**Kick-off: servo-driven desktop robot arm for state technical schools**

A state education authority is tendering for a small robot arm, so that pupils of 14 and up can program real joints instead of a picture on a screen. We plan on 200 arms a year.

**What it must do**
- Lift the authority's 20 g training pieces by their horizontal Ø6 mm handles. The handles sit 10 mm above the board, 70 mm from the arm's turning axis.
- Hold a piece out at least 120 mm from that axis, and sweep at least 160° from side to side.
- Survive pupils. A 20 N sideways knock on the elbow or the gripper's body, in any position, must not break a link. Expect five hours a week for three school years, with frequent stalls.

**What it must fit**
- The schools' baseboards have three M3 holes, equally spaced on a 75 mm circle. The base must stay within a 100 mm circle.
- Their controllers have four channels of 50 Hz servo pulses on three-pin headers of 2.54 mm pitch, and supply 5 V at up to 4 A in all.
- The cupboard shelves give 250 mm of height, and arms may be put away at full stretch.
- Classrooms and cupboards reach 40 °C.
- The arms are carried and posted in class sets, so each may weigh 200 g at most.

**Service**

Teachers must be able to replace any motor with screwdrivers alone, and reuse the parts that they take off.

**Cost and shop**

The lowest compliant bid wins. Bought parts and material together must stay under €25 an arm. We are a filament-printing shop with no budget for moulds, and one person assembles with hand tools and a bench drill.

Please come back with a layout, the load on each joint, and an honest list of what still needs testing.

The designer's answer:

## What four channels and 20 g ask for

Four channels give three joints and a gripper: base, shoulder and elbow. There is none left for a wrist, so a piece tilts with the forearm.

The handles set the proportions. To lift one at 10 mm, the forearm must hang almost plumb from a level upper arm, so its length has to be close to the shoulder's height. The shoulder stands 85 mm up and the gripper's seat is 78 mm from the elbow. The upper arm is 45 mm, about the shortest that lets the elbow servo hang beside it: its cradle starts 21.5 mm above the shoulder, just past the yoke's 20 mm round top.

With the shoulder 9.5 mm ahead of the turning axis, the seat reaches 9.5 + 45 + 78 = 132.5 mm. At full stretch the tips stand at 85 + 45 + 83 = 213 mm.

Load cases:
- **Holding level:** forearm and gripper 34 g at 85 mm, upper arm 26 g at 30 mm, piece 20 g at 123 mm. With these estimated masses, the shoulder needs 0.060 N m.
- **Knock on the palm:** 20 N at 94.5 mm from the shoulder is 1.9 N m there, and at 49.5 mm from the elbow 1.0 N m. With the arm upright it acts 150 mm above the base's deck: 3.0 N m.

## Where the servos go

| Choice | Option | At the brief's limits | Result |
|---|---|---|---|
| Servo | Standard size, about 40 g | 4 × 40 = 160 g of the 200 g | too heavy |
| | Micro, plastic gears | light and cheap, but pupils will stall it | rejected |
| | Micro, metal gears, 13.4 g | 54 g, 0.18 N m stall at 4.8 V | **chosen** |
| Shoulder | Servo on the pivot | strong enough, but its small output bush is one of the arm's two side supports | rejected |
| | Servo below, through gears | the arm turns on a 7.8 mm pin in two plates | **chosen** |
| Elbow | Servo in the turret, with a rod | saves 13.4 g at 40 mm, only 0.005 N m; adds joints with play | rejected |
| | Servo on the upper arm | one direct joint | **chosen** |
| Gripper | One moving jaw | pushes the handle sideways | rejected |
| | Two geared jaws | closes on the centre | **chosen** |

The shoulder gears are not there for torque: 32/28 × 0.9 efficiency gives 1.03. They buy the pin, and put the servo's output 26 mm lower.

## Torque at each joint

I rate each servo at half its stall torque, 0.09 N m at 4.8 V.

| Joint | Needs | Has, rated | Carried by |
|---|---|---|---|
| Base, 1:1 | 0.02 N m, to reach 180°/s in 0.1 s with 0.0007 kg m² | 0.09 N m | Ø44 disc under the lid |
| Shoulder, 28:32 | 0.060 N m | 0.093 N m | Ø7.8 pin in two 8 mm plates |
| Elbow, 1:1 | 0.029 N m | 0.09 N m | servo, and a pin in the cheek |
| Gripper, 1:1 | 0.33 N a jaw, at friction 0.3 | about 1.3 N a jaw | Ø7 posts |

## A base that doesn't hang on a servo shaft

The base servo's shaft centres the turret but shouldn't take 3.0 N m. Its horn is pressed into a Ø44 disc that sits 0.3 mm off the deck, with 0.3 mm above it under the lid. A tipping load tilts the disc by 0.8° at most before its rim meets the deck. The rim then carries about 3.0 / 0.044 = 68 N.

The cup is Ø65 and 30 mm high, which leaves 2.6 mm under the servo. Its three feet take the board's screws. They are needed: with a piece at full reach, a loose arm would tip between two feet.

## Shoulder and elbow under a knock

The shoulder plates' centres are 24 mm apart, so 1.9 N m puts 79 N on each end of the pin. The pin is tight in the arm and turns in reamed plates. A printed tongue in the arm latches it; a quarter turn with a screwdriver frees it.

The elbow's far side runs in a cheek 3.8 mm thick. If the cheek took the whole 1.0 N m, the section across its bore would see about 38 MPa. PLA bears some 50 MPa along its layers, so the upper arm is printed on its side. The servo's cradle shares the load, and a floor ties its two walls together.

## Gripping a Ø6 handle

Each jaw has half of a Ø5 seat with rounded edges. A Ø6 handle rests on both edges and holds the jaws about 1.3 mm a side from shut, so the servo always has something to squeeze. Three gears of module 0.7 and 29 teeth link the servo to the left jaw and that to the right one. The drive gear's spigot runs in the palm, so the servo's loose fit doesn't open the mesh.

A solid PLA finger would hardly flex, and the servo would stall at every grip. Each finger's tip therefore stands on a leaf 1 mm thick and 14.5 mm long. The gears' backlash takes up about 0.4 mm a side of the 1.3 mm. The leaf bends by the other 0.9 mm at about 0.65 N, with PLA at 3 GPa: twice the 0.33 N that the piece needs, and half of what the servo can give, so the servo reaches shut. A leaf printed 0.1 mm thin or thick gives 0.47 or 0.87 N, which still holds. A prong on each side, 0.8 mm away, stops the leaf before it snaps. A grip doesn't reach it: the 0.9 mm is at the handle, and the leaf's own end moves about 0.6 mm.

## Twelve prints, no moulds

One link's mould at some €3,000 would add €15 to each of a year's 200 arms. Everything we make is therefore printed in PLA: it is cheap and stiff, and softens only near 55 °C. Printed pins and posts replace rolling bearings.

| Piece | Material | Process and what it asks |
|---|---|---|
| Base cup | PLA | printed deck down, for a smooth thrust face |
| Lid | PLA | printed top down, recess and pegs upward |
| Rotor | PLA | printed flat; horn pocket bridged |
| Yoke | PLA | printed upright; both pivot holes reamed in one pass |
| Upper arm | PLA | printed on its right side; elbow bore drilled |
| Forearm | PLA | printed palm down; posts and gear bearing finished in one jig |
| Shoulder pinion, gripper gear | PLA | printed flat |
| Shoulder pin, elbow pin | PLA | printed solid, standing on the head |
| Left and right jaw | PLA | printed flat, so that the leaf bends along its layers; bore drilled |

Printed pockets scatter, so small crush ribs grip each horn and pin, and a screw or the latch holds it.

## Bought parts and leads

We buy four servos with horns, leads and 2.54 mm sockets, four M2.5 horn screws, and self-tapping screws: six 2 × 8, three 3 × 16 and four 3 × 10. The base lead leaves through a Ø9 hole, which passes its 7.8 × 2.6 mm socket. The other three hang in free loops.

## Assembly and changing a servo

1. Base servo into the cup from below; rotor, horn screw, lid.
2. Yoke onto the rotor, while its floor is free.
3. Shoulder servo, pinion, upper arm, pin.
4. Gripper built on the forearm; then forearm, elbow pin, elbow servo and its long screw.

The shoulder, elbow and gripper servos each come out after their horn and ear screws. The base servo is slow: the base leaves the board, and upper arm, pinion and yoke come off first.

## Check against the brief

- **20 g at 120 mm:** met in reach and torque, and in grip while the leaves are fresh; 132.5 mm, at 65% of rated shoulder torque, with twice the squeeze that the piece needs. How far the leaves slacken in a long grip at 40 °C is to be tested; a thin one can lose 30% and still just hold.
- **Ø6 handles at 10 mm height and 70 mm radius:** met; at that height the seat covers 59 to 86 mm. The forearm leans 12° at 70 mm, so the piece tilts.
- **160° sweep:** met, 180°.
- **20 N knock:** missed at the base drive, and to be tested on the links. The elbow's cheek and cradle are the weakest places; how they share the load, and the stress peak at the bore's edge, must be worked out first. A sideways knock at full reach also puts 2.1 N m on the base servo, about ten times its stall torque, so the turret is forced round and the servo's gears may suffer. Before release, the base drive needs a coupling that slips before the gears are overloaded; after a slip the turret has to be set straight again. Its slip torque has to be worked out, between the 0.02 N m that the base needs and what the servo's gears bear, and so has a way to keep it there as the coupling wears.
- **Three school years:** missed, through the heat of stalled servos in PLA; wear is to be tested. A stall at 5 V × 0.8 A = 4 W warms a servo's 13.4 g, at about 0.7 J/g K, from 40 to 55 °C in some 35 s, so its seat will soften. Before release, each servo's stall current must be made to cut off well before that and stay off while the servo cools. It has to be worked out how the cut-off tells a stall from a start, which draws as much for a moment, and how soon it trips in a cold and in a hot room. The model doesn't yet have the base coupling or the cut-off.
- **Board holes and 100 mm circle:** met; 75 mm circle, feet within 86 mm.
- **Four channels, 5 V, 4 A:** met; 3.2 A with all four stalled.
- **250 mm shelf:** met; 215 mm at most, with the jaws part open.
- **40 °C:** missed round a stalled servo, as above. Elsewhere PLA stays 15 °C below softening, but how warm a servo gets in a long hold has to be worked out, and creep at the screws and ribs tested.
- **200 g:** not shown yet; an estimated 170 g leaves 30 g for the coupling, the cut-off and the lead clips, which have to be designed within that; to be weighed with all three.
- **Screwdriver service:** met for access, slowly at the base. Reuse isn't shown: how many refits the PLA threads, ribs and tongue bear is to be tested.
- **€25:** not costed, with the coupling, the cut-off and the lead clips still to add; all bought parts and material must be priced before we bid. Micro servos, printed PLA and printed bearings serve it.

Still open: shoulder backlash of 0.25 mm at the teeth is about 2 mm at the tips, and we have to ask the authority whether its exercises allow that. The 0.2 mm gaps at the elbow's cheek will rub on some arms, so they must be widened or fitted by hand. Loose leads can snag and need clips, which aren't in the model yet.

design.py (build123d, millimetres) builds the pieces and their assembly, and ends with product, the parts list, where each made piece names the folder of its shop programs. Its other words: bodies: what moves as one, the first standing still; joins: how the copies of a body hold; joints: a tree, each at 0 in the pose drawn; couples: gears, screws, belts and cables; cables: drawn only; order: each copy with the way it comes from, and how far; show: about six seconds of the product at work; carries: the load of its use; yearly: how many are made in a year; spec: the ratings, loads, sizes and flows of such a product; drives: what moves each axis; tools: tool points with their payload. Part 1 of 2:

FILE: design.py
"""Desktop arm: base, shoulder and elbow axes and a geared gripper, printed in PLA and moved by four micro servos.

Each link is drawn with its front toward -x and its left toward -y.
"""
from math import acos, asin, atan, cos, degrees, hypot, pi, radians, sin, tan

from build123d import *


# Axes
SHOULDER_HEIGHT = 85
SHOULDER_AHEAD = 9.5
UPPER_ARM_LENGTH = 45
FOREARM_LENGTH = 83

YAW = 20  # turret to the left of the front foot
LEAN = 30  # upper arm forward of upright
BEND = 88  # forearm forward of the upper arm's line
JAW_OPEN = 27  # each jaw, from shut
SERVO_TRAVEL = 180
LEAN_MOST = 95
JAW_TRAVEL = 70

# Fits
RUN = 0.3  # between printed faces that slide
FLOAT = 0.4  # end play at a thrust face
PASS = 0.6  # between pieces that pass without touching
SEAT = 0.2  # a side, round a key or peg, and round a horn between its ribs
JOURNAL = 0.2  # on the diameter, in a drilled or reamed bore
LEAD_IN = 0.4
TOOTH_END = 0.3
LAYER = 0.2

# Crush ribs centre each horn and pin and grip it without play; a printed pocket comes out about 0.1 small, which adds to their bite
RIB_W, RIB_BITE, RIB_RAMP = 1.5, 0.04, 0.8
HUB_RIBS, ELBOW_RIB_SPAN = (75, 180, 285), 24  # degrees: from the horn's arm, and round the elbow pin
SHOULDER_RIB_L, SHOULDER_RIB_SPAN = 1.4, 12  # short and narrow, so that the latched shoulder pin goes in and out by hand

# Micro servo, MG90S size: the ears' underside on z = 0, the output on the z axis, the long end toward -x
SERVO_L, SERVO_W = 22.8, 12.2
SERVO_UP, SERVO_DOWN = 6.8, 15.9
SERVO_NOSE = 6.1  # output to the nearer end
SERVO_MID = SERVO_NOSE - SERVO_L / 2
SERVO_SEAMS = (-11, -0.6)
SERVO_CORNER, SERVO_BEVEL, SERVO_SEAM = 0.6, 0.4, 0.2
EAR_SPAN, EAR_T, EAR_PITCH, EAR_HOLE, EAR_SLIT = 32.3, 2.5, 27.8, 2, 1.1
EAR_NEAR, EAR_FAR = SERVO_MID + EAR_PITCH / 2, SERVO_MID - EAR_PITCH / 2
COLLAR_D, COLLAR_H, GEAR_COVER_D = 11.6, 4, 5.6
COLLAR_TOP = SERVO_UP + COLLAR_H
COLLAR_REACH = COLLAR_TOP - EAR_T  # from the ears' seat
SPLINE_D, SPLINE_ROOT, SPLINE_TEETH, SPLINE_H, SPLINE_SUNK, SPLINE_TAP = 4.8, 4.3, 21, 3, 2, 4
SPLINE_LEAD, SPLINE_PITCH = 0.3, 0.45  # its chamfer, and the pitch of its M2.5 thread
CASE_SCREW, CASE_SCREW_INSET = (1.2, 4, 2.4, 0.9), 1.4
GEAR_COVER_X, OUTPUT_BUSH_D, LEAD_SLOT = -6.6, 4.9, (3, 4.2, 1.8)
LEAD_Z = 4 - SERVO_DOWN
CORE_D = 1.1  # each of a lead's three cores
WINDOW_L, WINDOW_W = SERVO_L + 0.5, SERVO_W + 0.5  # the servo's cut-out

# Single-arm horn on the 21-tooth spline, heights from the servo's collar; clipped short for the gears
HORN_HUB_D, HORN_TIP_D, HORN_ROOT_W = 7.2, 3.8, 6
HORN_LOW, HORN_TOP, HORN_T = 0.5, 4.2, 1.5
HORN_LONG, HORN_PINION, HORN_SHORT = 16.5, 10, 7
HORN_FLANK = HORN_LONG - HORN_TIP_D / 2  # where the straight flanks end
HORN_HOLE, HORN_HOLE_FIRST, HORN_HOLE_PITCH = 1, 5.5, 2.2
HORN_POCKET = HORN_TOP - FLOAT

# Screws: diameter, length, head diameter, head height. Those in PLA form their own thread, which locks them
SCREW = (3, 10, 5.7, 2.5)
LID_SCREW = (3, 16, 5.7, 2.5)
EAR_SCREW = (2, 8, 3.8, 1.7)
HORN_SCREW = (2.5, 6, 5, 2.1)
GEAR_SCREW = (2.5, 8, 5, 2.1)
ELBOW_SCREW = (2.5, 12, 5, 2.1)
PILOT, CLEAR, HEAD_BORE = 2.4, 3.4, 6.6
EAR_PILOT, EAR_PILOT_DEPTH = 1.6, 6.5
HORN_CLEAR, HORN_SCREW_BORE = 2.9, 5.4

# Base cup
BASE_D, CUP_H = 65, 30
CUP_WALL, DECK_T = 3, 4
FOOT_ANGLES = (60, 180, 300)
FOOT_W, FOOT_H, FOOT_OUT, FOOT_TOE, FOOT_ROOT = 10, 10, 10, 3, 1
TABLE_PCD, TABLE_HOLE, TABLE_BORE = 75, 3.5, 6.5
VENT_W, VENT_L, VENT_Z, VENT_BESIDE, VENT_SPREAD = 2.5, 15, 13.5, 21, 9.5  # the last two in degrees
LEAD_HOLE_D, LEAD_HOLE_Z, LEAD_HOLE_ANGLE = 9, 10.5, 325
BOSS_D, BOSS_H = 8, 11
PEDESTAL_L, PEDESTAL_W = 35, 17.4

# Lid
LID_H = 9.6
LID_EDGE = 1
LID_PCD, LID_BORE_DEPTH = 53, 3.4
LID_SCREW_SEAT = CUP_H + LID_H - LID_BORE_DEPTH
LID_CLEAR = 3.6  # ISO 273 coarse, as the pegs and not the screws place the lid
PEG_D, PEG_H = 3, 2
PEG_SLOT_L, PEG_SLOT_W = PEG_D + 2 * PASS, PEG_D + 2 * SEAT

# Rotor
ROTOR_D, ROTOR_T, ROTOR_H, ROTOR_POCKET = 44, 4.6, 7.8, 3.2
ROTOR_FLOOR = 2.2  # between the horn and its screw's head
ROTOR_LIFT = RUN  # off the deck, so that its screw can't draw it down tight
ROTOR_Z = CUP_H + ROTOR_LIFT
ROTOR_HORN_ANGLE = 145  # between a key and a yoke screw
BASE_SERVO_SEAT = ROTOR_Z + ROTOR_POCKET - HORN_TOP - COLLAR_REACH
KEY_L, KEY_W, KEY_H, KEY_OFFSET = 7, 5, 2, 8.5

# Yoke
NECK_D, FLOOR_Z = 30, 42.3
YOKE_SCREW_PITCH, YOKE_SCREW_SEAT, PLATE_ROOT = 20, 41.3, 1.6
PLATE_T, PLATE_R, PLATE_EDGE = 8, 20, 2
PLATE_LOW = CUP_H + LID_H + 2 * FLOAT  # clear of the lid
GAP_LEFT, GAP_RIGHT = -6, 10
PLATE_BROW, PLATE_CHIN = 41, 210  # where the round top ends, degrees from +x
PLATE_BACK = [(12, 85), (22, 72), (24, 65), (18.5, 47.5)]
PLATE_BACK_R = 8
PLATE_HEEL = [(14.5, 44), (12, PLATE_LOW)]
PLATE_FRONT = [(-16.5, 62), (-12, 47.5)]
PLATE_TOE = [(-8, 43.5), (-2.5, PLATE_LOW)]
ACCESS_D = 12
NECK_FLARE = [(NECK_D / 2, 43), (24, 48.5)]  # the left plate grows out of the neck
NECK_BLEND = 3

# Shoulder gears
SHOULDER_MODULE, PINION_TEETH, SECTOR_TEETH, SHOULDER_FACE, SHOULDER_BACKLASH = 1, 28, 32, 6, 0.25
SECTOR_SPAN = 260  # degrees of teeth, round the lower end
SHOULDER_RATIO = SECTOR_TEETH / PINION_TEETH
SHOULDER_CENTRES = SHOULDER_MODULE * (PINION_TEETH + SECTOR_TEETH) / 2
PINION_SLANT = 30  # line of centres from upright
PINION_X = SHOULDER_CENTRES * sin(radians(PINION_SLANT)) - SHOULDER_AHEAD
PINION_Z = SHOULDER_HEIGHT - SHOULDER_CENTRES * cos(radians(PINION_SLANT))

# Pins
PIN_HOLE, PIN_HEAD_D, PIN_HEAD_T = 8, 10.5, 1
PIN_D = PIN_HOLE - JOURNAL
SHOULDER_PIN_L = GAP_RIGHT - GAP_LEFT + 2 * PLATE_T + LEAD_IN
ELBOW_PIN_L, ELBOW_PIN_FLOOR = 9.4, 6
ELBOW_PLAY = 0.2  # on each side of the cheek, to the forearm and to the pin's head

# A tongue in the upper arm's bore snaps into a notch in the shoulder pin; a quarter turn of the pin lifts it out again
TONGUE_L, TONGUE_T, TONGUE_GAP, TONGUE_SWING, TONGUE_WINDOW = 17, 1.6, 1.4, 1.8, 6
TONGUE_X = PIN_HOLE / 2 + SEAT
BARB, BARB_W, BARB_LAND = 0.6, 3, 1.1
NOTCH_DEPTH, NOTCH_L = BARB + SEAT, BARB_LAND + BARB + RUN + PASS
PIN_SLOT = (1.2, 5.2, 2.4)  # for a screwdriver with a 5 mm blade

# Upper arm
ARM_W, ARM_EDGE = 25, 2
ARM_LEFT, ARM_RIGHT = GAP_LEFT + RUN, GAP_RIGHT - RUN
ARM_MID = (ARM_LEFT + ARM_RIGHT) / 2
CROSS_HOLE_D, CROSS_HOLE_Z, CROSS_HOLE_MOUTH = 6, 23.5, 1.5
CHEEK_R, CHEEK_T = 9, 3.8
CRADLE_W, CRADLE_LOW, CRADLE_TOP, CRADLE_WALL_Y, CRADLE_ROOT = 16.6, 21.5, 39.5, -12, 1.8
CRADLE_DEPTH = SERVO_UP - EAR_T + RUN  # from the ear's seat to the floor that ties the walls together

# Forearm
BEAM_H, BEAM_L, PALM_BACK = 17.4, 23, 21.6
BEAM_EDGE_LEFT, BEAM_EDGE_RIGHT, BEAM_NOSE, BEAM_BROW = 1.5, 3, 1.5, 3.5
BEAM_LEFT, BEAM_RIGHT = -5.4, ARM_RIGHT - CHEEK_T - ELBOW_PLAY
ARM_TOP = UPPER_ARM_LENGTH - BEAM_H / 2 - PASS  # clear of the forearm's root
ELBOW_SERVO_SEAT = BEAM_LEFT - FLOAT - COLLAR_REACH
ELBOW_PIN_SEAT = ARM_RIGHT + ELBOW_PLAY - ELBOW_PIN_L
PALM_T, PALM_L, PALM_W, PALM_CORNER, PALM_EDGE = 5, 59, 41, 12, 2
PALM_TOP = PALM_T - BEAM_H / 2
PALM_LEFT = [(-38.5, -17), (-18, BEAM_LEFT + 2.5)]
PALM_RIGHT = (-39, 16.5)
PALM_HOLE = 7

# Gripper
JAW_MODULE, JAW_TEETH, JAW_T, JAW_BACKLASH = 0.7, 29, 6, 0.2
JAW_CENTRES = JAW_MODULE * JAW_TEETH
JAW_LENGTH = 33.5
JAW_PLAY = 0.2  # under each jaw and under its screw's head; the screw is driven to this depth, and the thread that it forms locks it
JAW_X, JAW_Z = JAW_LENGTH - FOREARM_LENGTH, PALM_TOP + JAW_PLAY
POST_D, POST_H = 7, 4.2  # each jaw turns on a post round its screw
GEAR_T, GEAR_LIFT = 5.2, 0.5  # the gripper gear is thinner than the jaws and hangs clear of the palm
SPIGOT_D, SPIGOT_L = PALM_HOLE - JOURNAL, 2.8  # the gear runs in the palm's hole, which holds its distance from the jaw
JAW_SPAN = 300  # degrees of teeth, round the back
FINGER_OUTER = [(-6, -5.6), (-16, -2.6), (-25, 2), (-32, 7)]
FINGER_INNER = [(-24, 7.7), (-16, 5), (-6, 4)]
FINGER_NOTCH_X, FINGER_NOTCH_D, FINGER_EDGE = -28.5, 5, 0.6
# Each fingertip stands on a leaf that bends when the jaws shut on a handle; a prong on each side stops it
LEAF_TIP, LEAF_SLANT, LEAF_L, LEAF_T, LEAF_GAP = (-24, 4.3), -18, 14.5, 1, 0.8
LEAF_EXIT = 4  # from each gap out past the finger's edge
DRIVE_SLANT = 19  # gripper gear inboard of straight behind the left jaw
DRIVE_X = JAW_X + JAW_CENTRES * cos(radians(DRIVE_SLANT))
DRIVE_Y = JAW_CENTRES * (sin(radians(DRIVE_SLANT)) - 0.5)
GEAR_ROOM = JAW_CENTRES / 2 + JAW_MODULE + PASS
GRIPPER_SERVO_SEAT = PALM_TOP + GEAR_LIFT + GEAR_T + FLOAT + COLLAR_REACH
BRACKET_W, BRACKET_NEAR, BRACKET_DROP = 2 * (-DRIVE_X - PALM_BACK), 5, 1.2
EAR_BLOCK_W, EAR_BLOCK_FAR, EAR_BLOCK_LIP = 13.5, 21, 7

# Three-way servo socket, for a 2.54 pin header
PLUG_L, PLUG_W, PLUG_T, PLUG_PITCH = 14, 7.8, 2.6, 2.54
PLUG_KEY, PLUG_CAVITY, PLUG_MOUTH, PLUG_LATCH = 0.5, (6, 1.7, 1.7), (12, 0.9, 0.9), (2.5, 1.7, 1)
PLUG_LATCH_X = 9.5

LOW = (Align.CENTER, Align.CENTER, Align.MIN)
HIGH = (Align.CENTER, Align.CENTER, Align.MAX)
FLIP = Rot(180, 0, 0)


def polar(r, angle, about=(0, 0)):
    return about[0] + r * cos(radians(angle)), about[1] + r * sin(radians(angle))


def side(y):
    """A link's side plane at y: sketch x is x, sketch y is z, and the normal points to the left."""
    return Plane.XZ.offset(-y)


def spur_gear(module, teeth, backlash, face, first=0, span=(0, 360)):
    """Involute teeth of 20 degrees with chamfered ends, on their root circle: one at the angle first, and only those within span."""
    pitch = module * teeth / 2
    base, root, tip = pitch * cos(radians(20)), pitch - 1.25 * module, pitch + module

    def half(r):
        involute = [tan(a) - a for a in (radians(20), acos(min(base / r, 1)))]
        return degrees((pi * module - backlash) / 4 / pitch + involute[0] - involute[1])

    angles = [first + k * 360 / teeth for k in range(teeth)]
    with BuildSketch() as tooth:
        with BuildLine():
            for way in (1, -1):
                flank = [polar(r, way * half(r)) for r in (base, pitch, tip)]
                ThreePointArc(*flank)
                Line(polar(root - module / 4, way * half(base)), flank[0])
            Line(polar(tip, half(tip)), polar(tip, -half(tip)))
            Line(polar(root - module / 4, half(base)), polar(root - module / 4, -half(base)))
        make_face()
    with BuildPart() as gear:
        with BuildSketch():
            Circle(root)
            with Locations(*[Rot(0, 0, a) for a in angles if (a - span[0]) % 360 <= span[1] - span[0]]):
                add(tooth.sketch)
        extrude(amount=face)
        with BuildSketch(Plane.XZ):
            for z, way in ((0, 1), (face, -1)):
                Polygon((tip - TOOTH_END, z), (tip + TOOTH_END, z), (tip + TOOTH_END, z + 2 * way * TOOTH_END), align=None)
        revolve(axis=Axis.Z, mode=Mode.SUBTRACT)
    return gear.part


def spline_outline(grow=0):
    with BuildSketch() as spline:
        Polygon(*[polar((SPLINE_ROOT if k % 2 else SPLINE_D) / 2 + grow, k * 180 / SPLINE_TEETH) for k in range(2 * SPLINE_TEETH)], align=None)
    return spline.sketch


def collar_outline(grow=0):
    """The collar round a servo's output, and the small gear cover beside it."""
    with BuildSketch() as outline:
        Circle(COLLAR_D / 2 + grow)
        with Locations((GEAR_COVER_X, 0)):
            Circle(GEAR_COVER_D / 2 + grow)
    return outline.sketch


def horn_outline(reach, grow=0):
    """Hub and tapered arm along +x; a short horn is the long one clipped."""
    root, tip = HORN_ROOT_W / 2 + grow, HORN_TIP_D / 2 + grow
    with BuildSketch() as outline:
        Circle(HORN_HUB_D / 2 + grow)
        with BuildLine():
            Polyline((HORN_FLANK, tip), (0, root), (0, -root), (HORN_FLANK, -tip))
            ThreePointArc((HORN_FLANK, -tip), (HORN_FLANK + tip, 0), (HORN_FLANK, tip))
        make_face()
        if reach < HORN_LONG:
            split(bisect_by=Plane.YZ.offset(reach + grow), keep=Keep.BOTTOM)
    return outline.sketch


def rib_section(length):
    """A rib that bites into a face on x = 0, from a wall on the +x side; it runs along y, with a ramp at y = 0."""
    with BuildSketch() as section:
        Polygon((-RIB_BITE, RIB_RAMP), (RUN, 0), (PASS, 0), (PASS, length), (-RIB_BITE, length), align=None)
    return section.sketch


def horn_pocket(reach, depth=HORN_POCKET):
    """Seat for a horn, rising from the face on z = 0 that looks at the servo: three ribs grip the hub, and two the end of the arm."""
    taper = (HORN_ROOT_W - HORN_TIP_D) / 2 / HORN_FLANK
    x = min(reach, HORN_FLANK) - RIB_W / 2
    with BuildPart() as rib:
        extrude(Plane.XZ * rib_section(depth - LEAD_IN), RIB_W / 2, both=True)
    with BuildPart() as pocket:
        extrude(horn_outline(reach, SEAT), depth)
        Cone(HORN_HUB_D / 2 + SEAT + LEAD_IN, HORN_HUB_D / 2 + SEAT, LEAD_IN, align=LOW)
        hub = [Rot(0, 0, angle) * Pos(HORN_HUB_D / 2, 0, LEAD_IN) for angle in HUB_RIBS]
        flanks = [Pos(x, way * (HORN_ROOT_W / 2 - taper * x), LEAD_IN) * Rot(0, 0, way * (90 - degrees(atan(taper)))) for way in (1, -1)]
        with Locations(*hub, *flanks):
            add(rib.part, mode=Mode.SUBTRACT)
    return pocket.part


def pin_ribs(length, span):
    """Three ribs, each span degrees wide, round a pin that enters along +z."""
    with BuildPart() as rib:
        revolve(Rot(0, 0, -span / 2) * (Plane.XZ * Pos(PIN_D / 2, 0) * rib_section(length)), Axis.Z, span)
    with BuildPart() as ribs:
        with PolarLocations(0, 3):
            add(rib.part)
    return ribs.part


def bridged_hole(depth, floor):
    """The screw's hole through the roof of a horn pocket that prints mouth down."""
    return Pos(0, 0, depth) * FLIP * Rot(0, 0, 90) * counterbore(HORN_CLEAR, HORN_HUB_D + 2 * SEAT, 0, floor)


def bore(d, depth, through=False):
    """A hole down from z = 0 with a lead-in at its mouth, and at both ends if it runs through."""
    r = d / 2
    end = [(r, LEAD_IN - depth), (r + LEAD_IN, -depth)] if through else [(r, -depth)]
    with BuildPart() as hole:
        with BuildSketch(Plane.XZ):
            Polygon((0, 0), (0, -depth), *end[::-1], (r, -LEAD_IN), (r + LEAD_IN, 0), align=None)
        revolve(axis=Axis.Z)
    return hole.part


def counterbore(d, head, depth, floor):
    """A screw's seat down from z = 0 that prints mouth down: its first two layers bridge the hole as a slot and as a square."""
    with BuildPart() as hole:
        Cylinder(head / 2, depth + LAYER, align=HIGH)
        with Locations((0, 0, -depth)):
            with GridLocations(0, head + d, 1, 2):
                Box(head, head, LAYER, align=HIGH, mode=Mode.SUBTRACT)
            Box(d, d, 2 * LAYER, align=HIGH)
            Cylinder(d / 2, floor, align=HIGH)
    return hole.part


def servo_seat(depth, ears):
    """Window and pilot holes for a servo whose ears bear on z = 0 and whose output points up through it."""
    with BuildPart() as seat:
        with Locations((SERVO_MID, 0)):
            Box(WINDOW_L, WINDOW_W, depth, align=LOW)
        for z, grow in ((0, 2 * LEAD_IN), (LEAD_IN, 0)):
            with BuildSketch(Plane.XY.offset(z)):
                with Locations((SERVO_MID, 0)):
                    Rectangle(WINDOW_L, WINDOW_W + grow)
        loft()
        with Locations(*[(x, 0) for x in ears]):
            Cylinder(EAR_PILOT / 2, EAR_PILOT_DEPTH, align=LOW)
    return seat.part


# Where each servo's ears bear, in its link: z along the output, x toward the lead
BASE_SEAT = Pos(0, 0, BASE_SERVO_SEAT) * Rot(0, 0, LEAD_HOLE_ANGLE)
SHOULDER_SEAT = Plane((PINION_X, GAP_RIGHT + PLATE_T, PINION_Z), (0, 0, -1), (0, -1, 0)).location
ELBOW_SEAT = Plane((0, ELBOW_SERVO_SEAT, UPPER_ARM_LENGTH), (0, 0, 1), (0, 1, 0)).location
GRIPPER_SEAT = Plane((DRIVE_X, DRIVE_Y, GRIPPER_SERVO_SEAT), (0, -1, 0), (0, 0, -1)).location
# The face that looks at the servo in each driven link, x along the horn
ROTOR_HORN = Rot(0, 0, ROTOR_HORN_ANGLE)
FOREARM_HORN = Plane((0, BEAM_LEFT, 0), (-1, 0, 0), (0, 1, 0)).location


def make_base_cup():
    radius = BASE_D / 2
    with BuildPart() as cup:
        # Three sloped feet, rounded into the wall
        with BuildSketch() as plan:
            Circle(radius)
            with PolarLocations(radius, 3, FOOT_ANGLES[0]):
                Rectangle(2 * FOOT_OUT, FOOT_W)
            fillet([v for v in plan.vertices() if v.X < radius - FOOT_ROOT and hypot(v.X, v.Y) < radius + FOOT_ROOT], FOOT_ROOT)
        extrude(amount=FOOT_H)
        for angle in FOOT_ANGLES:
            with BuildSketch(Plane.XZ.rotated((0, 0, angle))):
                Polygon((radius, FOOT_H), (radius + FOOT_OUT, FOOT_TOE), (radius + FOOT_OUT, FOOT_H), align=None)
            extrude(amount=FOOT_W, both=True, mode=Mode.SUBTRACT)
        with Locations((0, 0, FOOT_H)):
            with PolarLocations(TABLE_PCD / 2, 3, FOOT_ANGLES[0]):
                CounterBoreHole(TABLE_HOLE / 2, TABLE_BORE / 2, FOOT_H - FOOT_TOE)
        Cylinder(radius, CUP_H, align=LOW)
        Cylinder(radius - CUP_WALL, CUP_H - DECK_T, align=LOW, mode=Mode.SUBTRACT)
        for angle in FOOT_ANGLES:
            for way in (-1, 1):
                with BuildSketch(Plane.YZ.rotated((0, 0, angle - VENT_BESIDE + way * VENT_SPREAD / 2)).offset(radius)):
                    with Locations((0, VENT_Z)):
                        SlotOverall(VENT_L, VENT_W, rotation=90)
                extrude(amount=-2 * CUP_WALL, mode=Mode.SUBTRACT)
        with BuildSketch(Plane.YZ.rotated((0, 0, LEAD_HOLE_ANGLE)).offset(radius)):
            with Locations((0, LEAD_HOLE_Z)):
                Circle(LEAD_HOLE_D / 2)
        extrude(amount=-2 * CUP_WALL, mode=Mode.SUBTRACT)
        # Servo pedestal and screw bosses under the deck
        with Locations(BASE_SEAT * Pos(SERVO_MID, 0)):
            Box(PEDESTAL_L, PEDESTAL_W, CUP_H - BASE_SERVO_SEAT, align=LOW)
        add(BASE_SEAT * servo_seat(CUP_H - BASE_SERVO_SEAT, (EAR_NEAR, EAR_FAR)), mode=Mode.SUBTRACT)
        with Locations((0, 0, CUP_H)):
            with PolarLocations(LID_PCD / 2, 3):
                Cylinder(BOSS_D / 2, BOSS_H, align=HIGH)
                add(bore(PILOT, BOSS_H), mode=Mode.SUBTRACT)
        # Radial slots for the lid's pegs: their flanks centre the lid, and their length takes up the two prints' shrinkage
        with BuildSketch(Plane.XY.offset(CUP_H)):
            with PolarLocations(LID_PCD / 2, 3, FOOT_ANGLES[0]):
                SlotOverall(PEG_SLOT_L, PEG_SLOT_W)
        extrude(amount=-PEG_H - LEAD_IN, mode=Mode.SUBTRACT)
        chamfer(cup.edges(Select.LAST).group_by(Axis.Z)[-1], LEAD_IN)
    return cup.part


def make_lid():
    with BuildPart() as lid:
        Cylinder(BASE_D / 2, LID_H, align=LOW)
        fillet(lid.edges().sort_by(Axis.Z)[-1], LID_EDGE)
        with Locations((0, 0, LID_H)):
            add(bore(NECK_D + 2 * RUN, LID_H), mode=Mode.SUBTRACT)
            with PolarLocations(LID_PCD / 2, 3):
                add(counterbore(LID_CLEAR, HEAD_BORE, LID_BORE_DEPTH, LID_H - LID_BORE_DEPTH), mode=Mode.SUBTRACT)
        # Recess that traps the rotor's rim, and pegs that locate the lid
        add(FLIP * bore(ROTOR_D + 2 * RUN, ROTOR_LIFT + ROTOR_T + RUN), mode=Mode.SUBTRACT)
        with PolarLocations(LID_PCD / 2, 3, FOOT_ANGLES[0]):
            Cylinder(PEG_D / 2, PEG_H, align=HIGH)
        chamfer(lid.edges().group_by(Axis.Z)[0], LEAD_IN)
    return lid.part


def make_rotor():
    """The base screw clamps it to the horn. Under a tipping load its rim meets the deck within the play of the servo's bush."""
    with BuildPart() as rotor:
        Cylinder(ROTOR_D / 2, ROTOR_T, align=LOW)
        chamfer(rotor.edges().filter_by(GeomType.CIRCLE), LEAD_IN)
        Cylinder(NECK_D / 2, ROTOR_H, align=LOW)
        chamfer(rotor.edges().group_by(Axis.Z)[-1], LEAD_IN)
        with Locations((0, 0, ROTOR_H)):
            with GridLocations(0, 2 * KEY_OFFSET, 1, 2):
                Box(KEY_W, KEY_L, KEY_H, align=LOW)
        chamfer(rotor.edges().group_by(Axis.Z)[-1], LEAD_IN)
        with Locations(ROTOR_HORN):
            add(horn_pocket(HORN_LONG, ROTOR_POCKET), mode=Mode.SUBTRACT)
            add(bridged_hole(ROTOR_POCKET, ROTOR_FLOOR), mode=Mode.SUBTRACT)
        with Locations((0, 0, ROTOR_H)):
            add(bore(HORN_SCREW_BORE, ROTOR_H - ROTOR_POCKET - ROTOR_FLOOR), mode=Mode.SUBTRACT)
            with GridLocations(YOKE_SCREW_PITCH, 0, 2, 1):
                add(bore(PILOT, ROTOR_H), mode=Mode.SUBTRACT)
    return rotor.part


def make_yoke():
    pivot = (-SHOULDER_AHEAD, SHOULDER_HEIGHT)
    brow, chin = polar(PLATE_R, PLATE_BROW, pivot), polar(PLATE_R, PLATE_CHIN, pivot)
    low = ROTOR_Z + ROTOR_H
    with BuildPart() as plate:
        with BuildSketch(side(0)):
            with BuildLine():
                ThreePointArc(chin, polar(PLATE_R, 90, pivot), brow)
                ThreePointArc(brow, *PLATE_BACK[:2])
                RadiusArc(*PLATE_BACK[1:3], PLATE_BACK_R)
                Line(*PLATE_BACK[2:])
                ThreePointArc(PLATE_BACK[-1], *PLATE_HEEL)
                Line(PLATE_HEEL[-1], PLATE_TOE[-1])
                ThreePointArc(PLATE_FRONT[-1], *PLATE_TOE)
                ThreePointArc(chin, *PLATE_FRONT)
            make_face()
        extrude(amount=PLATE_T / 2, both=True)
        rims = [e for f in plate.faces().filter_by(Axis.Y) for e in f.edges()]
        fillet(rims, PLATE_EDGE)
    with BuildPart() as left:
        with Locations((0, 0, FLOOR_Z + PLATE_ROOT)):
            Cone(NECK_D / 2, PLATE_T - GAP_LEFT - 0.5, NECK_BLEND, align=LOW)
        split(bisect_by=side(GAP_LEFT - PLATE_T / 2), keep=Keep.TOP)
        with Locations((0, GAP_LEFT - PLATE_T / 2)):
            add(plate.part)
        with BuildSketch(Plane.XZ):
            Polygon((NECK_D / 2, low), (NECK_FLARE[-1][0], low), *NECK_FLARE[::-1], align=None)
        revolve(axis=Axis.Z, mode=Mode.SUBTRACT)
    with BuildPart() as yoke:
        with Locations((0, 0, low)):
            Cylinder(NECK_D / 2, FLOOR_Z + PLATE_ROOT - low, align=LOW)
        # The floor between the plates, rounded into both
        with BuildSketch(Plane.YZ):
            with Locations((GAP_LEFT, FLOOR_Z)):
                RectangleRounded(GAP_RIGHT - GAP_LEFT, 4 * PLATE_ROOT, PLATE_ROOT, align=(Align.MIN, Align.MIN))
        extrude(amount=NECK_D, both=True, mode=Mode.SUBTRACT)
        add(left.part)
        with Locations((0, GAP_RIGHT + PLATE_T / 2)):
            add(plate.part)
        with Locations(*[side(y) * Pos(*pivot) for y in (GAP_LEFT - PLATE_T, GAP_RIGHT)]):
            add(bore(PIN_HOLE, PLATE_T, through=True), mode=Mode.SUBTRACT)
        with Locations(side(GAP_LEFT - PLATE_T) * Pos(PINION_X, PINION_Z)):
            Hole(ACCESS_D / 2, PLATE_T)
        add(SHOULDER_SEAT * servo_seat(PLATE_T, (EAR_NEAR, EAR_FAR)), mode=Mode.SUBTRACT)
        with Locations((0, 0, FLOOR_Z)):
            with GridLocations(YOKE_SCREW_PITCH, 0, 2, 1):
                Cylinder(HEAD_BORE / 2, FLOOR_Z - YOKE_SCREW_SEAT, align=HIGH, mode=Mode.SUBTRACT)
                Cylinder(CLEAR / 2, FLOOR_Z - low, align=HIGH, mode=Mode.SUBTRACT)
        # Pockets for the rotor's keys
        with Locations((0, 0, low)):
            with GridLocations(0, 2 * KEY_OFFSET, 1, 2):
                Box(KEY_W + 2 * SEAT, KEY_L + 2 * SEAT, KEY_H + LEAD_IN, align=LOW, mode=Mode.SUBTRACT)
    return yoke.part


def make_shoulder_pinion():
    with BuildPart() as pinion:
        add(spur_gear(SHOULDER_MODULE, PINION_TEETH, SHOULDER_BACKLASH, SHOULDER_FACE))
        add(horn_pocket(HORN_PINION), mode=Mode.SUBTRACT)
        Hole(HORN_CLEAR / 2)
    return pinion.part


def headed_pin(length):
    with BuildPart() as pin:
        Cylinder(PIN_HEAD_D / 2, PIN_HEAD_T, align=HIGH)
        Cylinder(PIN_D / 2, length, align=LOW)
        ends = pin.edges().filter_by(GeomType.CIRCLE).sort_by(Axis.Z)
        chamfer([ends[0], ends[-1]], LEAD_IN)
    return pin.part


def make_shoulder_pin():
    """Tight in the upper arm, whose tongue keeps it in; turns in the yoke's plates."""
    with BuildPart() as pin:
        add(headed_pin(SHOULDER_PIN_L))
        # Notch for the tongue's barb and slot in the head
        with Locations((NOTCH_DEPTH - PIN_D / 2, 0, GAP_RIGHT + PLATE_T - ARM_MID + BARB_LAND + RUN)):
            Box(PIN_D, PIN_D, NOTCH_L, align=(Align.MAX, Align.CENTER, Align.MAX), mode=Mode.SUBTRACT)
        with Locations((0, 0, -PIN_HEAD_T)):
            Box(*PIN_SLOT, align=LOW, mode=Mode.SUBTRACT)
    return pin.part


def make_elbow_pin():
    """Tight in the forearm, with the elbow screw as a steel core; turns in the cheek."""
    with BuildPart() as pin:
        add(headed_pin(ELBOW_PIN_L))
        with Locations(Pos(0, 0, -PIN_HEAD_T) * FLIP):
            add(counterbore(HORN_CLEAR, HORN_SCREW_BORE, PIN_HEAD_T + ELBOW_PIN_L - ELBOW_PIN_FLOOR, ELBOW_PIN_FLOOR), mode=Mode.SUBTRACT)
    return pin.part


def make_upper_arm():
    half, thick = ARM_W / 2, ARM_RIGHT - ARM_LEFT
    rise = UPPER_ARM_LENGTH - ARM_TOP
    touch = degrees(acos(CHEEK_R / hypot(half, rise)) - asin(rise / hypot(half, rise)))
    cheek = [polar(CHEEK_R, a, (0, UPPER_ARM_LENGTH)) for a in (touch, 90, 180 - touch)]
    servo_end = UPPER_ARM_LENGTH + SERVO_MID - WINDOW_L / 2
    # The cradle's root is rounded into the arm along both sides and the lower end
    with BuildPart() as blend:
        with BuildSketch(Plane.XY.offset(ARM_TOP)):
            with Locations((0, ARM_LEFT)):
                Rectangle(CRADLE_W + 2 * CRADLE_ROOT, CRADLE_ROOT, align=(Align.CENTER, Align.MAX))
            with Locations(*[(way * (CRADLE_W / 2 + CRADLE_ROOT), ARM_LEFT - CRADLE_ROOT) for way in (-1, 1)]):
                Circle(CRADLE_ROOT, mode=Mode.SUBTRACT)
        extrude(amount=CRADLE_LOW - CRADLE_ROOT - ARM_TOP)
        with Locations(Plane.YZ * Pos(ARM_LEFT - CRADLE_ROOT, CRADLE_LOW - CRADLE_ROOT)):
            Cylinder(CRADLE_ROOT, ARM_W, mode=Mode.SUBTRACT)
    with BuildPart() as arm:
        with BuildSketch(side(ARM_RIGHT)):
            Circle(half)
            Rectangle(ARM_W, ARM_TOP, align=(Align.CENTER, Align.MIN))
        extrude(amount=thick)
        fillet([e for e in arm.faces().sort_by(Axis.Y)[0].edges() if e.center().Z < ARM_TOP - 1], ARM_EDGE)
        with Locations(Plane.YZ * Pos(ARM_MID, CROSS_HOLE_Z)):
            Cylinder(CROSS_HOLE_D / 2, ARM_W, mode=Mode.SUBTRACT)
        fillet(arm.edges(Select.LAST).filter_by(GeomType.CIRCLE), CROSS_HOLE_MOUTH)
        with BuildSketch(side(ARM_RIGHT)):
            with BuildLine():
                Polyline(cheek[-1], (-half, ARM_TOP), (half, ARM_TOP), cheek[0])
                ThreePointArc(*cheek)
            make_face()
        extrude(amount=CHEEK_T)
        with Locations(side(ARM_RIGHT)):
            add(spur_gear(SHOULDER_MODULE, SECTOR_TEETH, SHOULDER_BACKLASH, SHOULDER_FACE, -90, (-90 - SECTOR_SPAN / 2, -90 + SECTOR_SPAN / 2)))
        # Servo cradle: a block for the lower ear and a wall along each side
        with BuildSketch(Plane.YZ):
            Polygon((ARM_LEFT, CRADLE_LOW), (ARM_LEFT, ARM_TOP), (ARM_LEFT - CRADLE_TOP + ARM_TOP, CRADLE_TOP), (CRADLE_WALL_Y, CRADLE_TOP),
                    (CRADLE_WALL_Y, servo_end), (ELBOW_SERVO_SEAT, servo_end), (ELBOW_SERVO_SEAT, CRADLE_LOW), align=None)
        extrude(amount=CRADLE_W / 2, both=True)
        add(blend.part)
        add(ELBOW_SEAT * servo_seat(CRADLE_DEPTH, (EAR_FAR,)), mode=Mode.SUBTRACT)
        with BuildSketch(Plane(ELBOW_SEAT)):
            add(collar_outline(PASS))
        extrude(amount=ARM_LEFT - ELBOW_SERVO_SEAT, mode=Mode.SUBTRACT)
        with Locations(side(ARM_LEFT)):
            add(bore(PIN_HOLE, thick, through=True), mode=Mode.SUBTRACT)
        with Locations(side(ARM_RIGHT - LEAD_IN), side(ARM_LEFT + LEAD_IN + SHOULDER_RIB_L)):
            add(pin_ribs(SHOULDER_RIB_L, SHOULDER_RIB_SPAN))
        # The tongue stands on the side of the bore that is unloaded while the arm reaches forward
        with BuildSketch(side(ARM_RIGHT)):
            for x, width in ((TONGUE_X, TONGUE_GAP), (TONGUE_X + TONGUE_T + TONGUE_SWING, TONGUE_SWING)):
                with Locations((width / 2 - x, 0)):
                    SlotCenterPoint((0, (TONGUE_L - width / 2) / 2), (0, 0), width)
            Rectangle(TONGUE_X + TONGUE_T + TONGUE_SWING, TONGUE_WINDOW, align=(Align.MAX, Align.CENTER))
            with Locations((-TONGUE_X, -BARB_W / 2)):
                Rectangle(TONGUE_T, TONGUE_L, align=(Align.MAX, Align.MIN), mode=Mode.SUBTRACT)
        extrude(amount=thick, mode=Mode.SUBTRACT)
        with BuildSketch():
            tip, ledge = BARB - PIN_D / 2, ARM_MID - BARB_LAND
            Polygon((-TONGUE_X, ledge), (tip, ledge), (tip, ARM_MID), (-TONGUE_X, ARM_MID + TONGUE_X + tip), align=None)
        extrude(amount=BARB_W / 2, both=True)
        with Locations(side(ARM_RIGHT) * Pos(0, UPPER_ARM_LENGTH) * FLIP):
            add(bore(PIN_HOLE, CHEEK_T), mode=Mode.SUBTRACT)
    return arm.part


def make_forearm():
    half, wide = BEAM_H / 2, PALM_W / 2
    corner = PALM_CORNER - PALM_L
    with BuildPart() as palm:
        with BuildSketch(Plane.XY.offset(-half)):
            with BuildLine():
                Line((-PALM_L, wide - PALM_CORNER), (-PALM_L, PALM_CORNER - wide))
                RadiusArc((corner, -wide), (-PALM_L, PALM_CORNER - wide), PALM_CORNER)
                Spline((corner, -wide), *PALM_LEFT, tangents=[(1, 0), (1, 1)])
                Polyline(PALM_LEFT[-1], (PALM_LEFT[-1][0], 0), (-PALM_BACK, 0), (-PALM_BACK, PALM_RIGHT[1]), PALM_RIGHT)
                TangentArc((corner, wide), PALM_RIGHT, tangent=(1, 0))
                RadiusArc((-PALM_L, wide - PALM_CORNER), (corner, wide), PALM_CORNER)
            make_face()
        extrude(amount=PALM_T)
        fillet([e for e in palm.edges().group_by(Axis.Z)[0] if e.center().X < -BEAM_L], PALM_EDGE)
    with BuildPart() as beam:
        with BuildSketch(side(BEAM_RIGHT)) as flank:
            Circle(half)
            Rectangle(BEAM_L, BEAM_H, align=(Align.MAX, Align.CENTER))
            fillet(flank.vertices().group_by(Axis.X)[0].sort_by(Axis.Y)[-1], BEAM_BROW)
        extrude(amount=BEAM_RIGHT - BEAM_LEFT)
        for end, radius in ((0, BEAM_EDGE_LEFT), (-1, BEAM_EDGE_RIGHT)):
            fillet(beam.faces().sort_by(Axis.Y)[end].edges(), radius)
        # The nose follows the gripper gear, with a rounded top edge
        with BuildSketch(Plane.XZ.shift_origin((DRIVE_X, 0, 0)).offset(-DRIVE_Y)):
            with BuildLine():
                Polyline((GEAR_ROOM + BEAM_NOSE, half), (0, half), (0, PALM_TOP), (GEAR_ROOM, PALM_TOP), (GEAR_ROOM, half - BEAM_NOSE))
                TangentArc((GEAR_ROOM, half - BEAM_NOSE), (GEAR_ROOM + BEAM_NOSE, half), tangent=(0.1, 1))
            make_face()
        revolve(axis=Axis((DRIVE_X, DRIVE_Y, 0), (0, 0, 1)), mode=Mode.SUBTRACT)
    # Servo bracket: a wall along each side and a block for the far ear
    with BuildPart() as bracket:
        with Locations((DRIVE_X, BRACKET_NEAR, PALM_TOP)):
            Box(BRACKET_W, PALM_RIGHT[1] - BRACKET_NEAR, GRIPPER_SERVO_SEAT - BRACKET_DROP - PALM_TOP, align=(Align.CENTER, Align.MIN, Align.MIN))
        with BuildSketch(Plane.YZ.offset(DRIVE_X)):
            lip, end = GRIPPER_SERVO_SEAT - EAR_BLOCK_LIP, DRIVE_Y - SERVO_MID + WINDOW_L / 2
            Polygon((end, PALM_TOP), (PALM_RIGHT[1], PALM_TOP), (EAR_BLOCK_FAR, lip), (EAR_BLOCK_FAR, GRIPPER_SERVO_SEAT), (end, GRIPPER_SERVO_SEAT), align=None)
        extrude(amount=EAR_BLOCK_W / 2, both=True)
        add(GRIPPER_SEAT * servo_seat(GRIPPER_SERVO_SEAT - PALM_TOP, (EAR_FAR,)), mode=Mode.SUBTRACT)
        with Locations((DRIVE_X, DRIVE_Y), (JAW_X, JAW_CENTRES / 2)):
            Hole(GEAR_ROOM)
    # Jaw post: the screw forms its thread in the post and the palm
    with BuildPart() as post:
        Cylinder(POST_D / 2, POST_H, align=LOW)
        chamfer(post.edges().group_by(Axis.Z)[-1], LEAD_IN)
        with Locations((0, 0, POST_H)):
            add(bore(PILOT, POST_H), mode=Mode.SUBTRACT)
    with BuildPart() as forearm:
        add([beam.part, palm.part, bracket.part])
        with Locations((DRIVE_X, DRIVE_Y, PALM_TOP)):
            add(bore(PALM_HOLE, PALM_T, through=True), mode=Mode.SUBTRACT)
        with Locations(*[(JAW_X, way * JAW_CENTRES / 2, PALM_TOP) for way in (-1, 1)]):
            add(post.part)
            Hole(PILOT / 2, PALM_T)
        add(FOREARM_HORN * horn_pocket(HORN_LONG), mode=Mode.SUBTRACT)
        # Socket for the elbow pin, and the screw's way from it to the horn
        with Locations(side(BEAM_RIGHT) * FLIP):
            add(bore(PIN_HOLE, BEAM_RIGHT - ELBOW_PIN_SEAT), mode=Mode.SUBTRACT)
            Hole(HORN_CLEAR / 2, BEAM_RIGHT - BEAM_LEFT)
        with Locations(side(BEAM_RIGHT - LEAD_IN)):
            add(pin_ribs(BEAM_RIGHT - LEAD_IN - ELBOW_PIN_SEAT, ELBOW_RIB_SPAN))
    return forearm.part


def make_gripper_gear():
    with BuildPart() as gear:
        add(spur_gear(JAW_MODULE, JAW_TEETH, JAW_BACKLASH, GEAR_T))
        with Locations((0, 0, GEAR_T)):
            Cylinder(SPIGOT_D / 2, SPIGOT_L, align=LOW)
        chamfer(gear.edges().group_by(Axis.Z)[-1], TOOTH_END)
        add(horn_pocket(HORN_SHORT), mode=Mode.SUBTRACT)
        add(bridged_hole(HORN_POCKET, GEAR_T + SPIGOT_L - HORN_POCKET), mode=Mode.SUBTRACT)
    return gear.part


def jaw(first):
    """A left jaw, shut, about its pivot; first is the angle of a tooth."""
    meet = JAW_CENTRES / 2
    with BuildPart() as part:
        with BuildSketch() as finger:
            with BuildLine():
                Spline(*FINGER_OUTER)
                TangentArc((-JAW_LENGTH, meet), FINGER_OUTER[-1], tangent=(0, -1))
                Polyline((-JAW_LENGTH, meet), (FINGER_INNER[0][0], meet), FINGER_INNER[0])
                ThreePointArc(*FINGER_INNER)
                Line(FINGER_INNER[-1], FINGER_OUTER[0])
            make_face()
            with Locations((FINGER_NOTCH_X, meet)):
                Circle(FINGER_NOTCH_D / 2, mode=Mode.SUBTRACT)
            fillet(finger.vertices().group_by(Axis.Y)[-1].sort_by(Axis.X)[1:], FINGER_EDGE)
            # A gap along each side of the leaf, which runs out between the prong's end and the fingertip
            leaf = Pos(*LEAF_TIP) * Rot(0, 0, LEAF_SLANT)
            for way in (1, -1):
                middle = way * (LEAF_T + LEAF_GAP) / 2
                with Locations(leaf * Pos(LEAF_L / 2, middle)):
                    SlotOverall(LEAF_L, LEAF_GAP, mode=Mode.SUBTRACT)
                with Locations(leaf * Pos(LEAF_GAP / 2, middle + way * LEAF_EXIT / 2)):
                    Rectangle(LEAF_GAP, LEAF_EXIT, mode=Mode.SUBTRACT)
        extrude(amount=JAW_T, dir=(0, 0, 1))
        add(spur_gear(JAW_MODULE, JAW_TEETH, JAW_BACKLASH, JAW_T, first, (-JAW_SPAN / 2, JAW_SPAN / 2)))
        add(FLIP * bore(POST_D + RUN, POST_H + JAW_PLAY), mode=Mode.SUBTRACT)
        Hole(CLEAR / 2)
    return part.part


def make_left_jaw():
    return jaw(90)


def make_right_jaw():
    """The left jaw's mirror image, with its teeth half a pitch on."""
    with BuildPart() as part:
        add(mirror(jaw(90 + 180 / JAW_TEETH), Plane.XZ, mode=Mode.PRIVATE))
    return part.part


CASE_SCREWS = [(SERVO_MID + way * (SERVO_L / 2 - CASE_SCREW_INSET), -way * (SERVO_W / 2 - CASE_SCREW_INSET)) for way in (1, -1)]


def make_servo_case():
    with BuildPart() as case:
        with BuildSketch(Plane.XY.offset(-SERVO_DOWN)):
            with Locations((SERVO_MID, 0)):
                RectangleRounded(SERVO_L, SERVO_W, SERVO_CORNER)
        extrude(amount=SERVO_UP + SERVO_DOWN)
        chamfer(case.edges().group_by(Axis.Z)[0], SERVO_BEVEL)
        for z in SERVO_SEAMS:
            with BuildSketch(Plane.XY.offset(z)):
                with Locations((SERVO_MID, 0)):
                    Rectangle(SERVO_L + 1, SERVO_W + 1)
                    RectangleRounded(SERVO_L - 2 * SERVO_SEAM, SERVO_W - 2 * SERVO_SEAM, SERVO_CORNER - SERVO_SEAM, mode=Mode.SUBTRACT)
            extrude(amount=SERVO_SEAM, mode=Mode.SUBTRACT)
        with BuildSketch():
            with Locations((SERVO_MID, 0)):
                RectangleRounded(EAR_SPAN, SERVO_W, 1)
                with GridLocations(EAR_PITCH, 0, 2, 1):
                    Circle(EAR_HOLE / 2, mode=Mode.SUBTRACT)
                with GridLocations(EAR_SPAN, 0, 2, 1):
                    Rectangle(EAR_SPAN - EAR_PITCH, EAR_SLIT, mode=Mode.SUBTRACT)
        extrude(amount=EAR_T)
        with BuildSketch(Plane.XY.offset(SERVO_UP)):
            add(collar_outline())
        extrude(amount=COLLAR_H)
        with Locations((0, 0, COLLAR_TOP)):
            Hole(OUTPUT_BUSH_D / 2, SPLINE_SUNK)
        with Locations((SERVO_NOSE, 0, LEAD_Z)):
            Box(*LEAD_SLOT, mode=Mode.SUBTRACT)
        # The floor has a recess at each corner, and screws in two of them
        with Locations(*[(x, way * y, CASE_SCREW[3] - SERVO_DOWN) for x, y in CASE_SCREWS for way in (1, -1)]):
            Cylinder(CASE_SCREW_INSET + RUN, CASE_SCREW[3], align=HIGH, mode=Mode.SUBTRACT)
        with Locations(*[Pos(x, y, CASE_SCREW[3] - SERVO_DOWN) * FLIP for x, y in CASE_SCREWS]):
            add(pan_screw(*CASE_SCREW, 0.2))
    return case.part


def make_servo_output():
    with BuildPart() as output:
        with Locations((0, 0, COLLAR_TOP - SPLINE_SUNK)):
            Cylinder(SPLINE_D / 2, SPLINE_SUNK + RUN, align=LOW)
        with BuildSketch(Plane.XY.offset(COLLAR_TOP + RUN)):
            add(spline_outline(-0.01))
        extrude(amount=SPLINE_H - RUN)
        with BuildSketch(Plane.XZ):
            r, z = SPLINE_D / 2, COLLAR_TOP + SPLINE_H
            Polygon((r - SPLINE_LEAD, z), (r + SPLINE_LEAD, z - 2 * SPLINE_LEAD), (r + SPLINE_LEAD, z), align=None)
        revolve(axis=Axis.Z, mode=Mode.SUBTRACT)
        with Locations((0, 0, COLLAR_TOP + SPLINE_H)):
            Hole(HORN_SCREW[0] / 2, SPLINE_TAP)
    return output.part


def horn(reach):
    with BuildPart() as part:
        with BuildSketch(Plane.XY.offset(HORN_TOP - HORN_T)):
            add(horn_outline(reach))
            with Locations(*[(x, 0) for k in range(5) if (x := HORN_HOLE_FIRST + k * HORN_HOLE_PITCH) < reach - HORN_HOLE]):
                Circle(HORN_HOLE / 2, mode=Mode.SUBTRACT)
        extrude(amount=HORN_T)
        with Locations((0, 0, HORN_LOW)):
            Cylinder(HORN_HUB_D / 2, HORN_TOP - HORN_LOW, align=LOW)
        extrude(spline_outline(0.01), SPLINE_H, mode=Mode.SUBTRACT)
        with Locations((0, 0, HORN_LOW)):
            Cone(SPLINE_D / 2 + SPLINE_LEAD / 2, SPLINE_D / 2 - SPLINE_LEAD, 1.5 * SPLINE_LEAD, align=LOW, mode=Mode.SUBTRACT)
        Hole(HORN_CLEAR / 2)
    return part.part


def make_long_horn():
    return horn(HORN_LONG)


def make_pinion_horn():
    return horn(HORN_PINION)


def make_short_horn():
    return horn(HORN_SHORT)


def pan_screw(d, length, head, height, point):
    """Cross-recessed pan head on z = 0, shank toward -z; point is the length of its tapered tip."""
    with BuildPart() as screw:
        with BuildSketch(Plane.XZ):
            with BuildLine():
                tip = max(d / 2 - point, d / 10)
                Polyline((head / 3, height), (0, height), (0, -length), (tip, -length), (d / 2, point - length), (d / 2, 0), (head / 2, 0), (head / 2, height / 2))
                TangentArc((head / 2, height / 2), (head / 3, height), tangent=(0, 1))
            make_face()
        revolve(axis=Axis.Z)
        for plane in (Plane.XZ, Plane.YZ):
            with BuildSketch(plane):
                Polygon((-0.28 * head, height), (-0.1 * head, 0.35 * height), (0.1 * head, 0.35 * height), (0.28 * head, height), align=None)
            extrude(amount=0.06 * head, both=True, mode=Mode.SUBTRACT)
    return screw.part


def make_screw():
    return pan_screw(*SCREW, 2.4)


def make_lid_screw():
    return pan_screw(*LID_SCREW, 2.4)


def make_ear_screw():
    return pan_screw(*EAR_SCREW, 1.6)


def make_horn_screw():
    return pan_screw(*HORN_SCREW, 0.3)


def make_gear_screw():
    return pan_screw(*GEAR_SCREW, 0.3)


def make_elbow_screw():
    return pan_screw(*ELBOW_SCREW, 0.3)


def make_servo_plug():
    """The cores enter at x = 0; the header's pins enter the far end."""
    with BuildPart() as plug:
        Box(PLUG_L, PLUG_W, PLUG_T, align=(Align.MIN, Align.CENTER, Align.CENTER))
        chamfer(plug.edges().filter_by(Axis.X).group_by(Axis.Z)[0], PLUG_KEY)
        with GridLocations(0, PLUG_PITCH, 1, 3):
            Box(*PLUG_CAVITY, mode=Mode.SUBTRACT)
            with Locations((PLUG_L, 0, 0)):
                Box(*PLUG_MOUTH, mode=Mode.SUBTRACT)
            with Locations((PLUG_LATCH_X, 0, PLUG_T / 2)):
                Box(*PLUG_LATCH, mode=Mode.SUBTRACT)
    return plug.part

TURRET = Rot(0, 0, YAW)
UPPER_ARM = TURRET * Pos(-SHOULDER_AHEAD, 0, SHOULDER_HEIGHT) * Rot(0, -LEAN, 0)
FOREARM = UPPER_ARM * Pos(0, 0, UPPER_ARM_LENGTH) * Rot(0, 90 - BEND, 0)
LEFT_JAW = FOREARM * Pos(JAW_X, -JAW_CENTRES / 2, JAW_Z) * Rot(0, 0, JAW_OPEN)
RIGHT_JAW = FOREARM * Pos(JAW_X, JAW_CENTRES / 2, JAW_Z) * Rot(0, 0, -JAW_OPEN)

# Base, shoulder, elbow and gripper servo, and the faces that their horns drive
SERVOS = [seat * Pos(0, 0, -EAR_T) for seat in (BASE_SEAT, TURRET * SHOULDER_SEAT, UPPER_ARM * ELBOW_SEAT, FOREARM * GRIPPER_SEAT)]
PINION_TURN = 180 + PINION_SLANT + 180 / PINION_TEETH + (PINION_SLANT - LEAN) * SHOULDER_RATIO
GEAR_TURN = 180 - 2 * DRIVE_SLANT - 180 / JAW_TEETH + JAW_OPEN
ROTOR = TURRET * Pos(0, 0, ROTOR_Z)
PINION = SERVOS[1] * Pos(0, 0, COLLAR_TOP + FLOAT) * Rot(0, 0, PINION_TURN)
GRIPPER_GEAR = SERVOS[3] * Pos(0, 0, COLLAR_TOP + FLOAT) * Rot(0, 0, GEAR_TURN)
HORNS = [ROTOR * ROTOR_HORN * Pos(0, 0, ROTOR_POCKET - HORN_TOP), *[face * Pos(0, 0, -FLOAT) for face in (PINION, FOREARM * FOREARM_HORN, GRIPPER_GEAR)]]
EARS = [(0, EAR_NEAR), (0, EAR_FAR), (1, EAR_NEAR), (1, EAR_FAR), (2, EAR_FAR), (3, EAR_FAR)]

# The four leads: (link, x, y, z, twist of the ribbon since the last point). They hang in free loops; each point goes with a link near it
LEADS = [
    [("base", 18, -13, 9, 0), ("base", 27, -19, 12, 0), ("base", 37, -24, 18, 0), ("base", 54, -35, 14, 55), ("base", 71, -47, 9, 0), ("base", 86, -53, 3, 0),
     ("base", 99, -40, 7, -50), ("base", 102, -22, 9, -75), ("base", 85, 0, 8, 0), ("base", 66, 9, 6, 0), ("base", 43, 16, 3, 25)],
    [("turret", -7, 35, 44, 0), ("turret", -13, 45, 38, 0), ("turret", -16, 56, 43, 0), ("turret", -10, 68, 50, 0), ("base", 11, 92, 44, 0),
     ("base", 38, 117, 22, 0), ("base", 50, 111, 6, 0), ("base", 37, 91, 3, 0), ("base", 21, 72, 3, 0)],  # behind the yoke
    [("upper arm", -29, -41, 134, 0), ("upper arm", -37, -40, 133, 0), ("upper arm", -45, -39, 122, 0), ("upper arm", -47, -37, 106, 40), ("turret", -41, -34, 87, 55),
     ("turret", -26, -34, 70, 0), ("base", -5, -43, 56, 0), ("base", 14, -53, 40, 0), ("base", 15, -65, 28, 90), ("base", -1, -76, 18, 85), ("base", -21, -80, 13, 0),
     ("base", -35, -71, 12, 10)],
    [("forearm", -59, -43, 130, 15), ("forearm", -51, -49, 123, 0), ("upper arm", -43, -50, 108, 5), ("turret", -35, -49, 84, 0), ("base", -21, -50, 51, 0),
     ("base", -12, -52, 27, -5), ("base", -5, -53, 18, -5), ("base", 5, -56, 3, 50), ("base", 17, -47, 6, 50), ("base", 34, -33, 10, -10), ("base", 43, -16, 16, -10)],
]
PLUG_POSES = [  # where the cores enter, the way that the plug points, and the side of its orange core
    ((33, 31, PLUG_T / 2), (-1, 4, 0), (4, 1, 0)),  # behind the base
    ((11, 54, PLUG_T / 2), (-1, -2, 0), (-2, 1, 0)),  # behind the base
    ((-44, -60, 10.5), (-6, 12, -7), (-7, -10, -10)),
    ((45, 1, 23), (-2, 12, 7), (8, -1, 4)),
]
PLUGS = [Plane(at, way, Vector(way).cross(Vector(across))).location for at, way, across in PLUG_POSES]

if __name__ == "__main__":
    case, output = make_servo_case(), make_servo_output()
    long_horn, plug = make_long_horn(), make_servo_plug()
    screw, lid_screw, ear_screw, horn_screw = make_screw(), make_lid_screw(), make_ear_screw(), make_horn_screw()
    assembly = Compound(children=[
        Location() * make_base_cup(),  # Base cup-1
        Pos(0, 0, CUP_H) * make_lid(),  # Lid-1
        ROTOR * make_rotor(),  # Rotor-1
        TURRET * make_yoke(),  # Yoke-1
        PINION * make_shoulder_pinion(),  # Shoulder pinion-1
        UPPER_ARM * side(GAP_RIGHT + PLATE_T).location * make_shoulder_pin(),  # Shoulder pin-1
        UPPER_ARM * make_upper_arm(),  # Upper arm-1
        FOREARM * side(ELBOW_PIN_SEAT + ELBOW_PIN_L).location * make_elbow_pin(),  # Elbow pin-1
        FOREARM * make_forearm(),  # Forearm-1
        GRIPPER_GEAR * make_gripper_gear(),  # Gripper gear-1
        LEFT_JAW * make_left_jaw(),  # Left jaw-1
        RIGHT_JAW * make_right_jaw(),  # Right jaw-1
        *[place * case for place in SERVOS],  # Servo case
        *[place * Pos(0, 0, -COLLAR_TOP) * output for place in HORNS],  # Servo output
        *[place * long_horn for place in HORNS[0::2]],  # Long horn
        HORNS[1] * make_pinion_horn(),  # Pinion horn-1
        HORNS[3] * make_short_horn(),  # Short horn-1
        ROTOR * Pos(0, 0, ROTOR_POCKET + ROTOR_FLOOR) * horn_screw,  # Base screw-1
        PINION * Pos(0, 0, SHOULDER_FACE) * horn_screw,  # Horn screw-1
        GRIPPER_GEAR * Pos(0, 0, GEAR_T + SPIGOT_L) * make_gear_screw(),  # Gear screw-1
        FOREARM * side(ELBOW_PIN_SEAT + ELBOW_PIN_FLOOR).location * FLIP * make_elbow_screw(),  # Elbow screw-1
        *[SERVOS[k] * Pos(x, 0) * FLIP * ear_screw for k, x in EARS],  # Ear screw
        *[Pos(0, 0, LID_SCREW_SEAT) * place * lid_screw for place in PolarLocations(LID_PCD / 2, 3)],  # Lid screw
        *[TURRET * Pos(way * YOKE_SCREW_PITCH / 2, 0, YOKE_SCREW_SEAT) * screw for way in (-1, 1)],  # Yoke screw
        *[place * Pos(0, 0, JAW_T + JAW_PLAY) * screw for place in (LEFT_JAW, RIGHT_JAW)],  # Jaw screw
        *[place * plug for place in PLUGS],  # Servo plug
    ])


def origin(place):
    return list(place.position)


def toward(place, x, y, z):
    return list((place * Pos(x, y, z)).position - place.position)


def lead(servo, link, route, plug):
    """The brown, red and orange core of one flat lead, from the servo's board to its plug."""
    start, end = Plane(servo * Pos(SERVO_NOSE - 1, 0, LEAD_Z)), Plane(plug * Pos(2, 0, 0))
    points = [start.origin, *[Vector(row[1:4]) for row in route], end.origin]
    across = -start.y_dir
    stations = [(link, start.origin, start.x_dir, across * CORE_D)]
    for (body, *_, twist), before, at, after in zip(route, points, points[1:], points[2:]):
        way = ((at - before).normalized() + (after - at).normalized()).normalized()
        across = (across - way * across.dot(way)).normalized().rotate(Axis((0, 0, 0), way), twist)
        stations.append((body, at, way, across * CORE_D))
    stations.append(("base", end.origin, end.x_dir, end.y_dir * PLUG_PITCH))
    return [{"d": CORE_D, "finish": colour, "through": [[body, list(at + step * k), list(way)] for body, at, way, step in stations]}
            for k, colour in zip((-1, 0, 1), CORE_COLOURS)]


def put(copies, place, way, travel):
    return {"put": copies, "from": toward(place, *way), "travel": travel}


def servo_unit(n):
    return [f"Servo case-{n}", f"Servo output-{n}"]


def drive(joint, n, ratio=1, efficiency=1):
    peak = SERVO_STALL * ratio * efficiency
    return {"joint": joint, "by": servo_unit(n), "rated": peak / 2, "peak": peak, "speed": SERVO_SPEED / ratio}


def printed(folder, colour):
    return {"folder": folder, "material": "PLA", "finish": colour}


BLACK, RED = "#232326 plastic", "#cc3430 plastic"
SMOKY = "#4a473c plastic"  # the servo cases are half clear
YELLOW_ZINC = "brass"  # the screws are zinc-plated steel, passivated yellow
CORE_COLOURS = ("#4a2a22 plastic", "#c8321e plastic", "#e89a14 plastic")
UP, DOWN, LEFT, RIGHT = (0, 0, 1), (0, 0, -1), (0, -1, 0), (0, 1, 0)
SERVO = "MG90S micro servo, metal gears, 4.8 to 6 V, 0.8 A, 0.18 N m"
SERVO_STALL, SERVO_SPEED = 0.18, 600  # N m and degrees a second at 4.8 V; rated at half of stall
SERVO_STALL_MOST = 0.22  # N m at 6 V
MESH_EFFICIENCY = 0.9  # of a printed gear pair
KNOCK = 20  # N
PAYLOAD = 0.02

product = {
    "name": "Desktop robot arm",
    "yearly": 200,
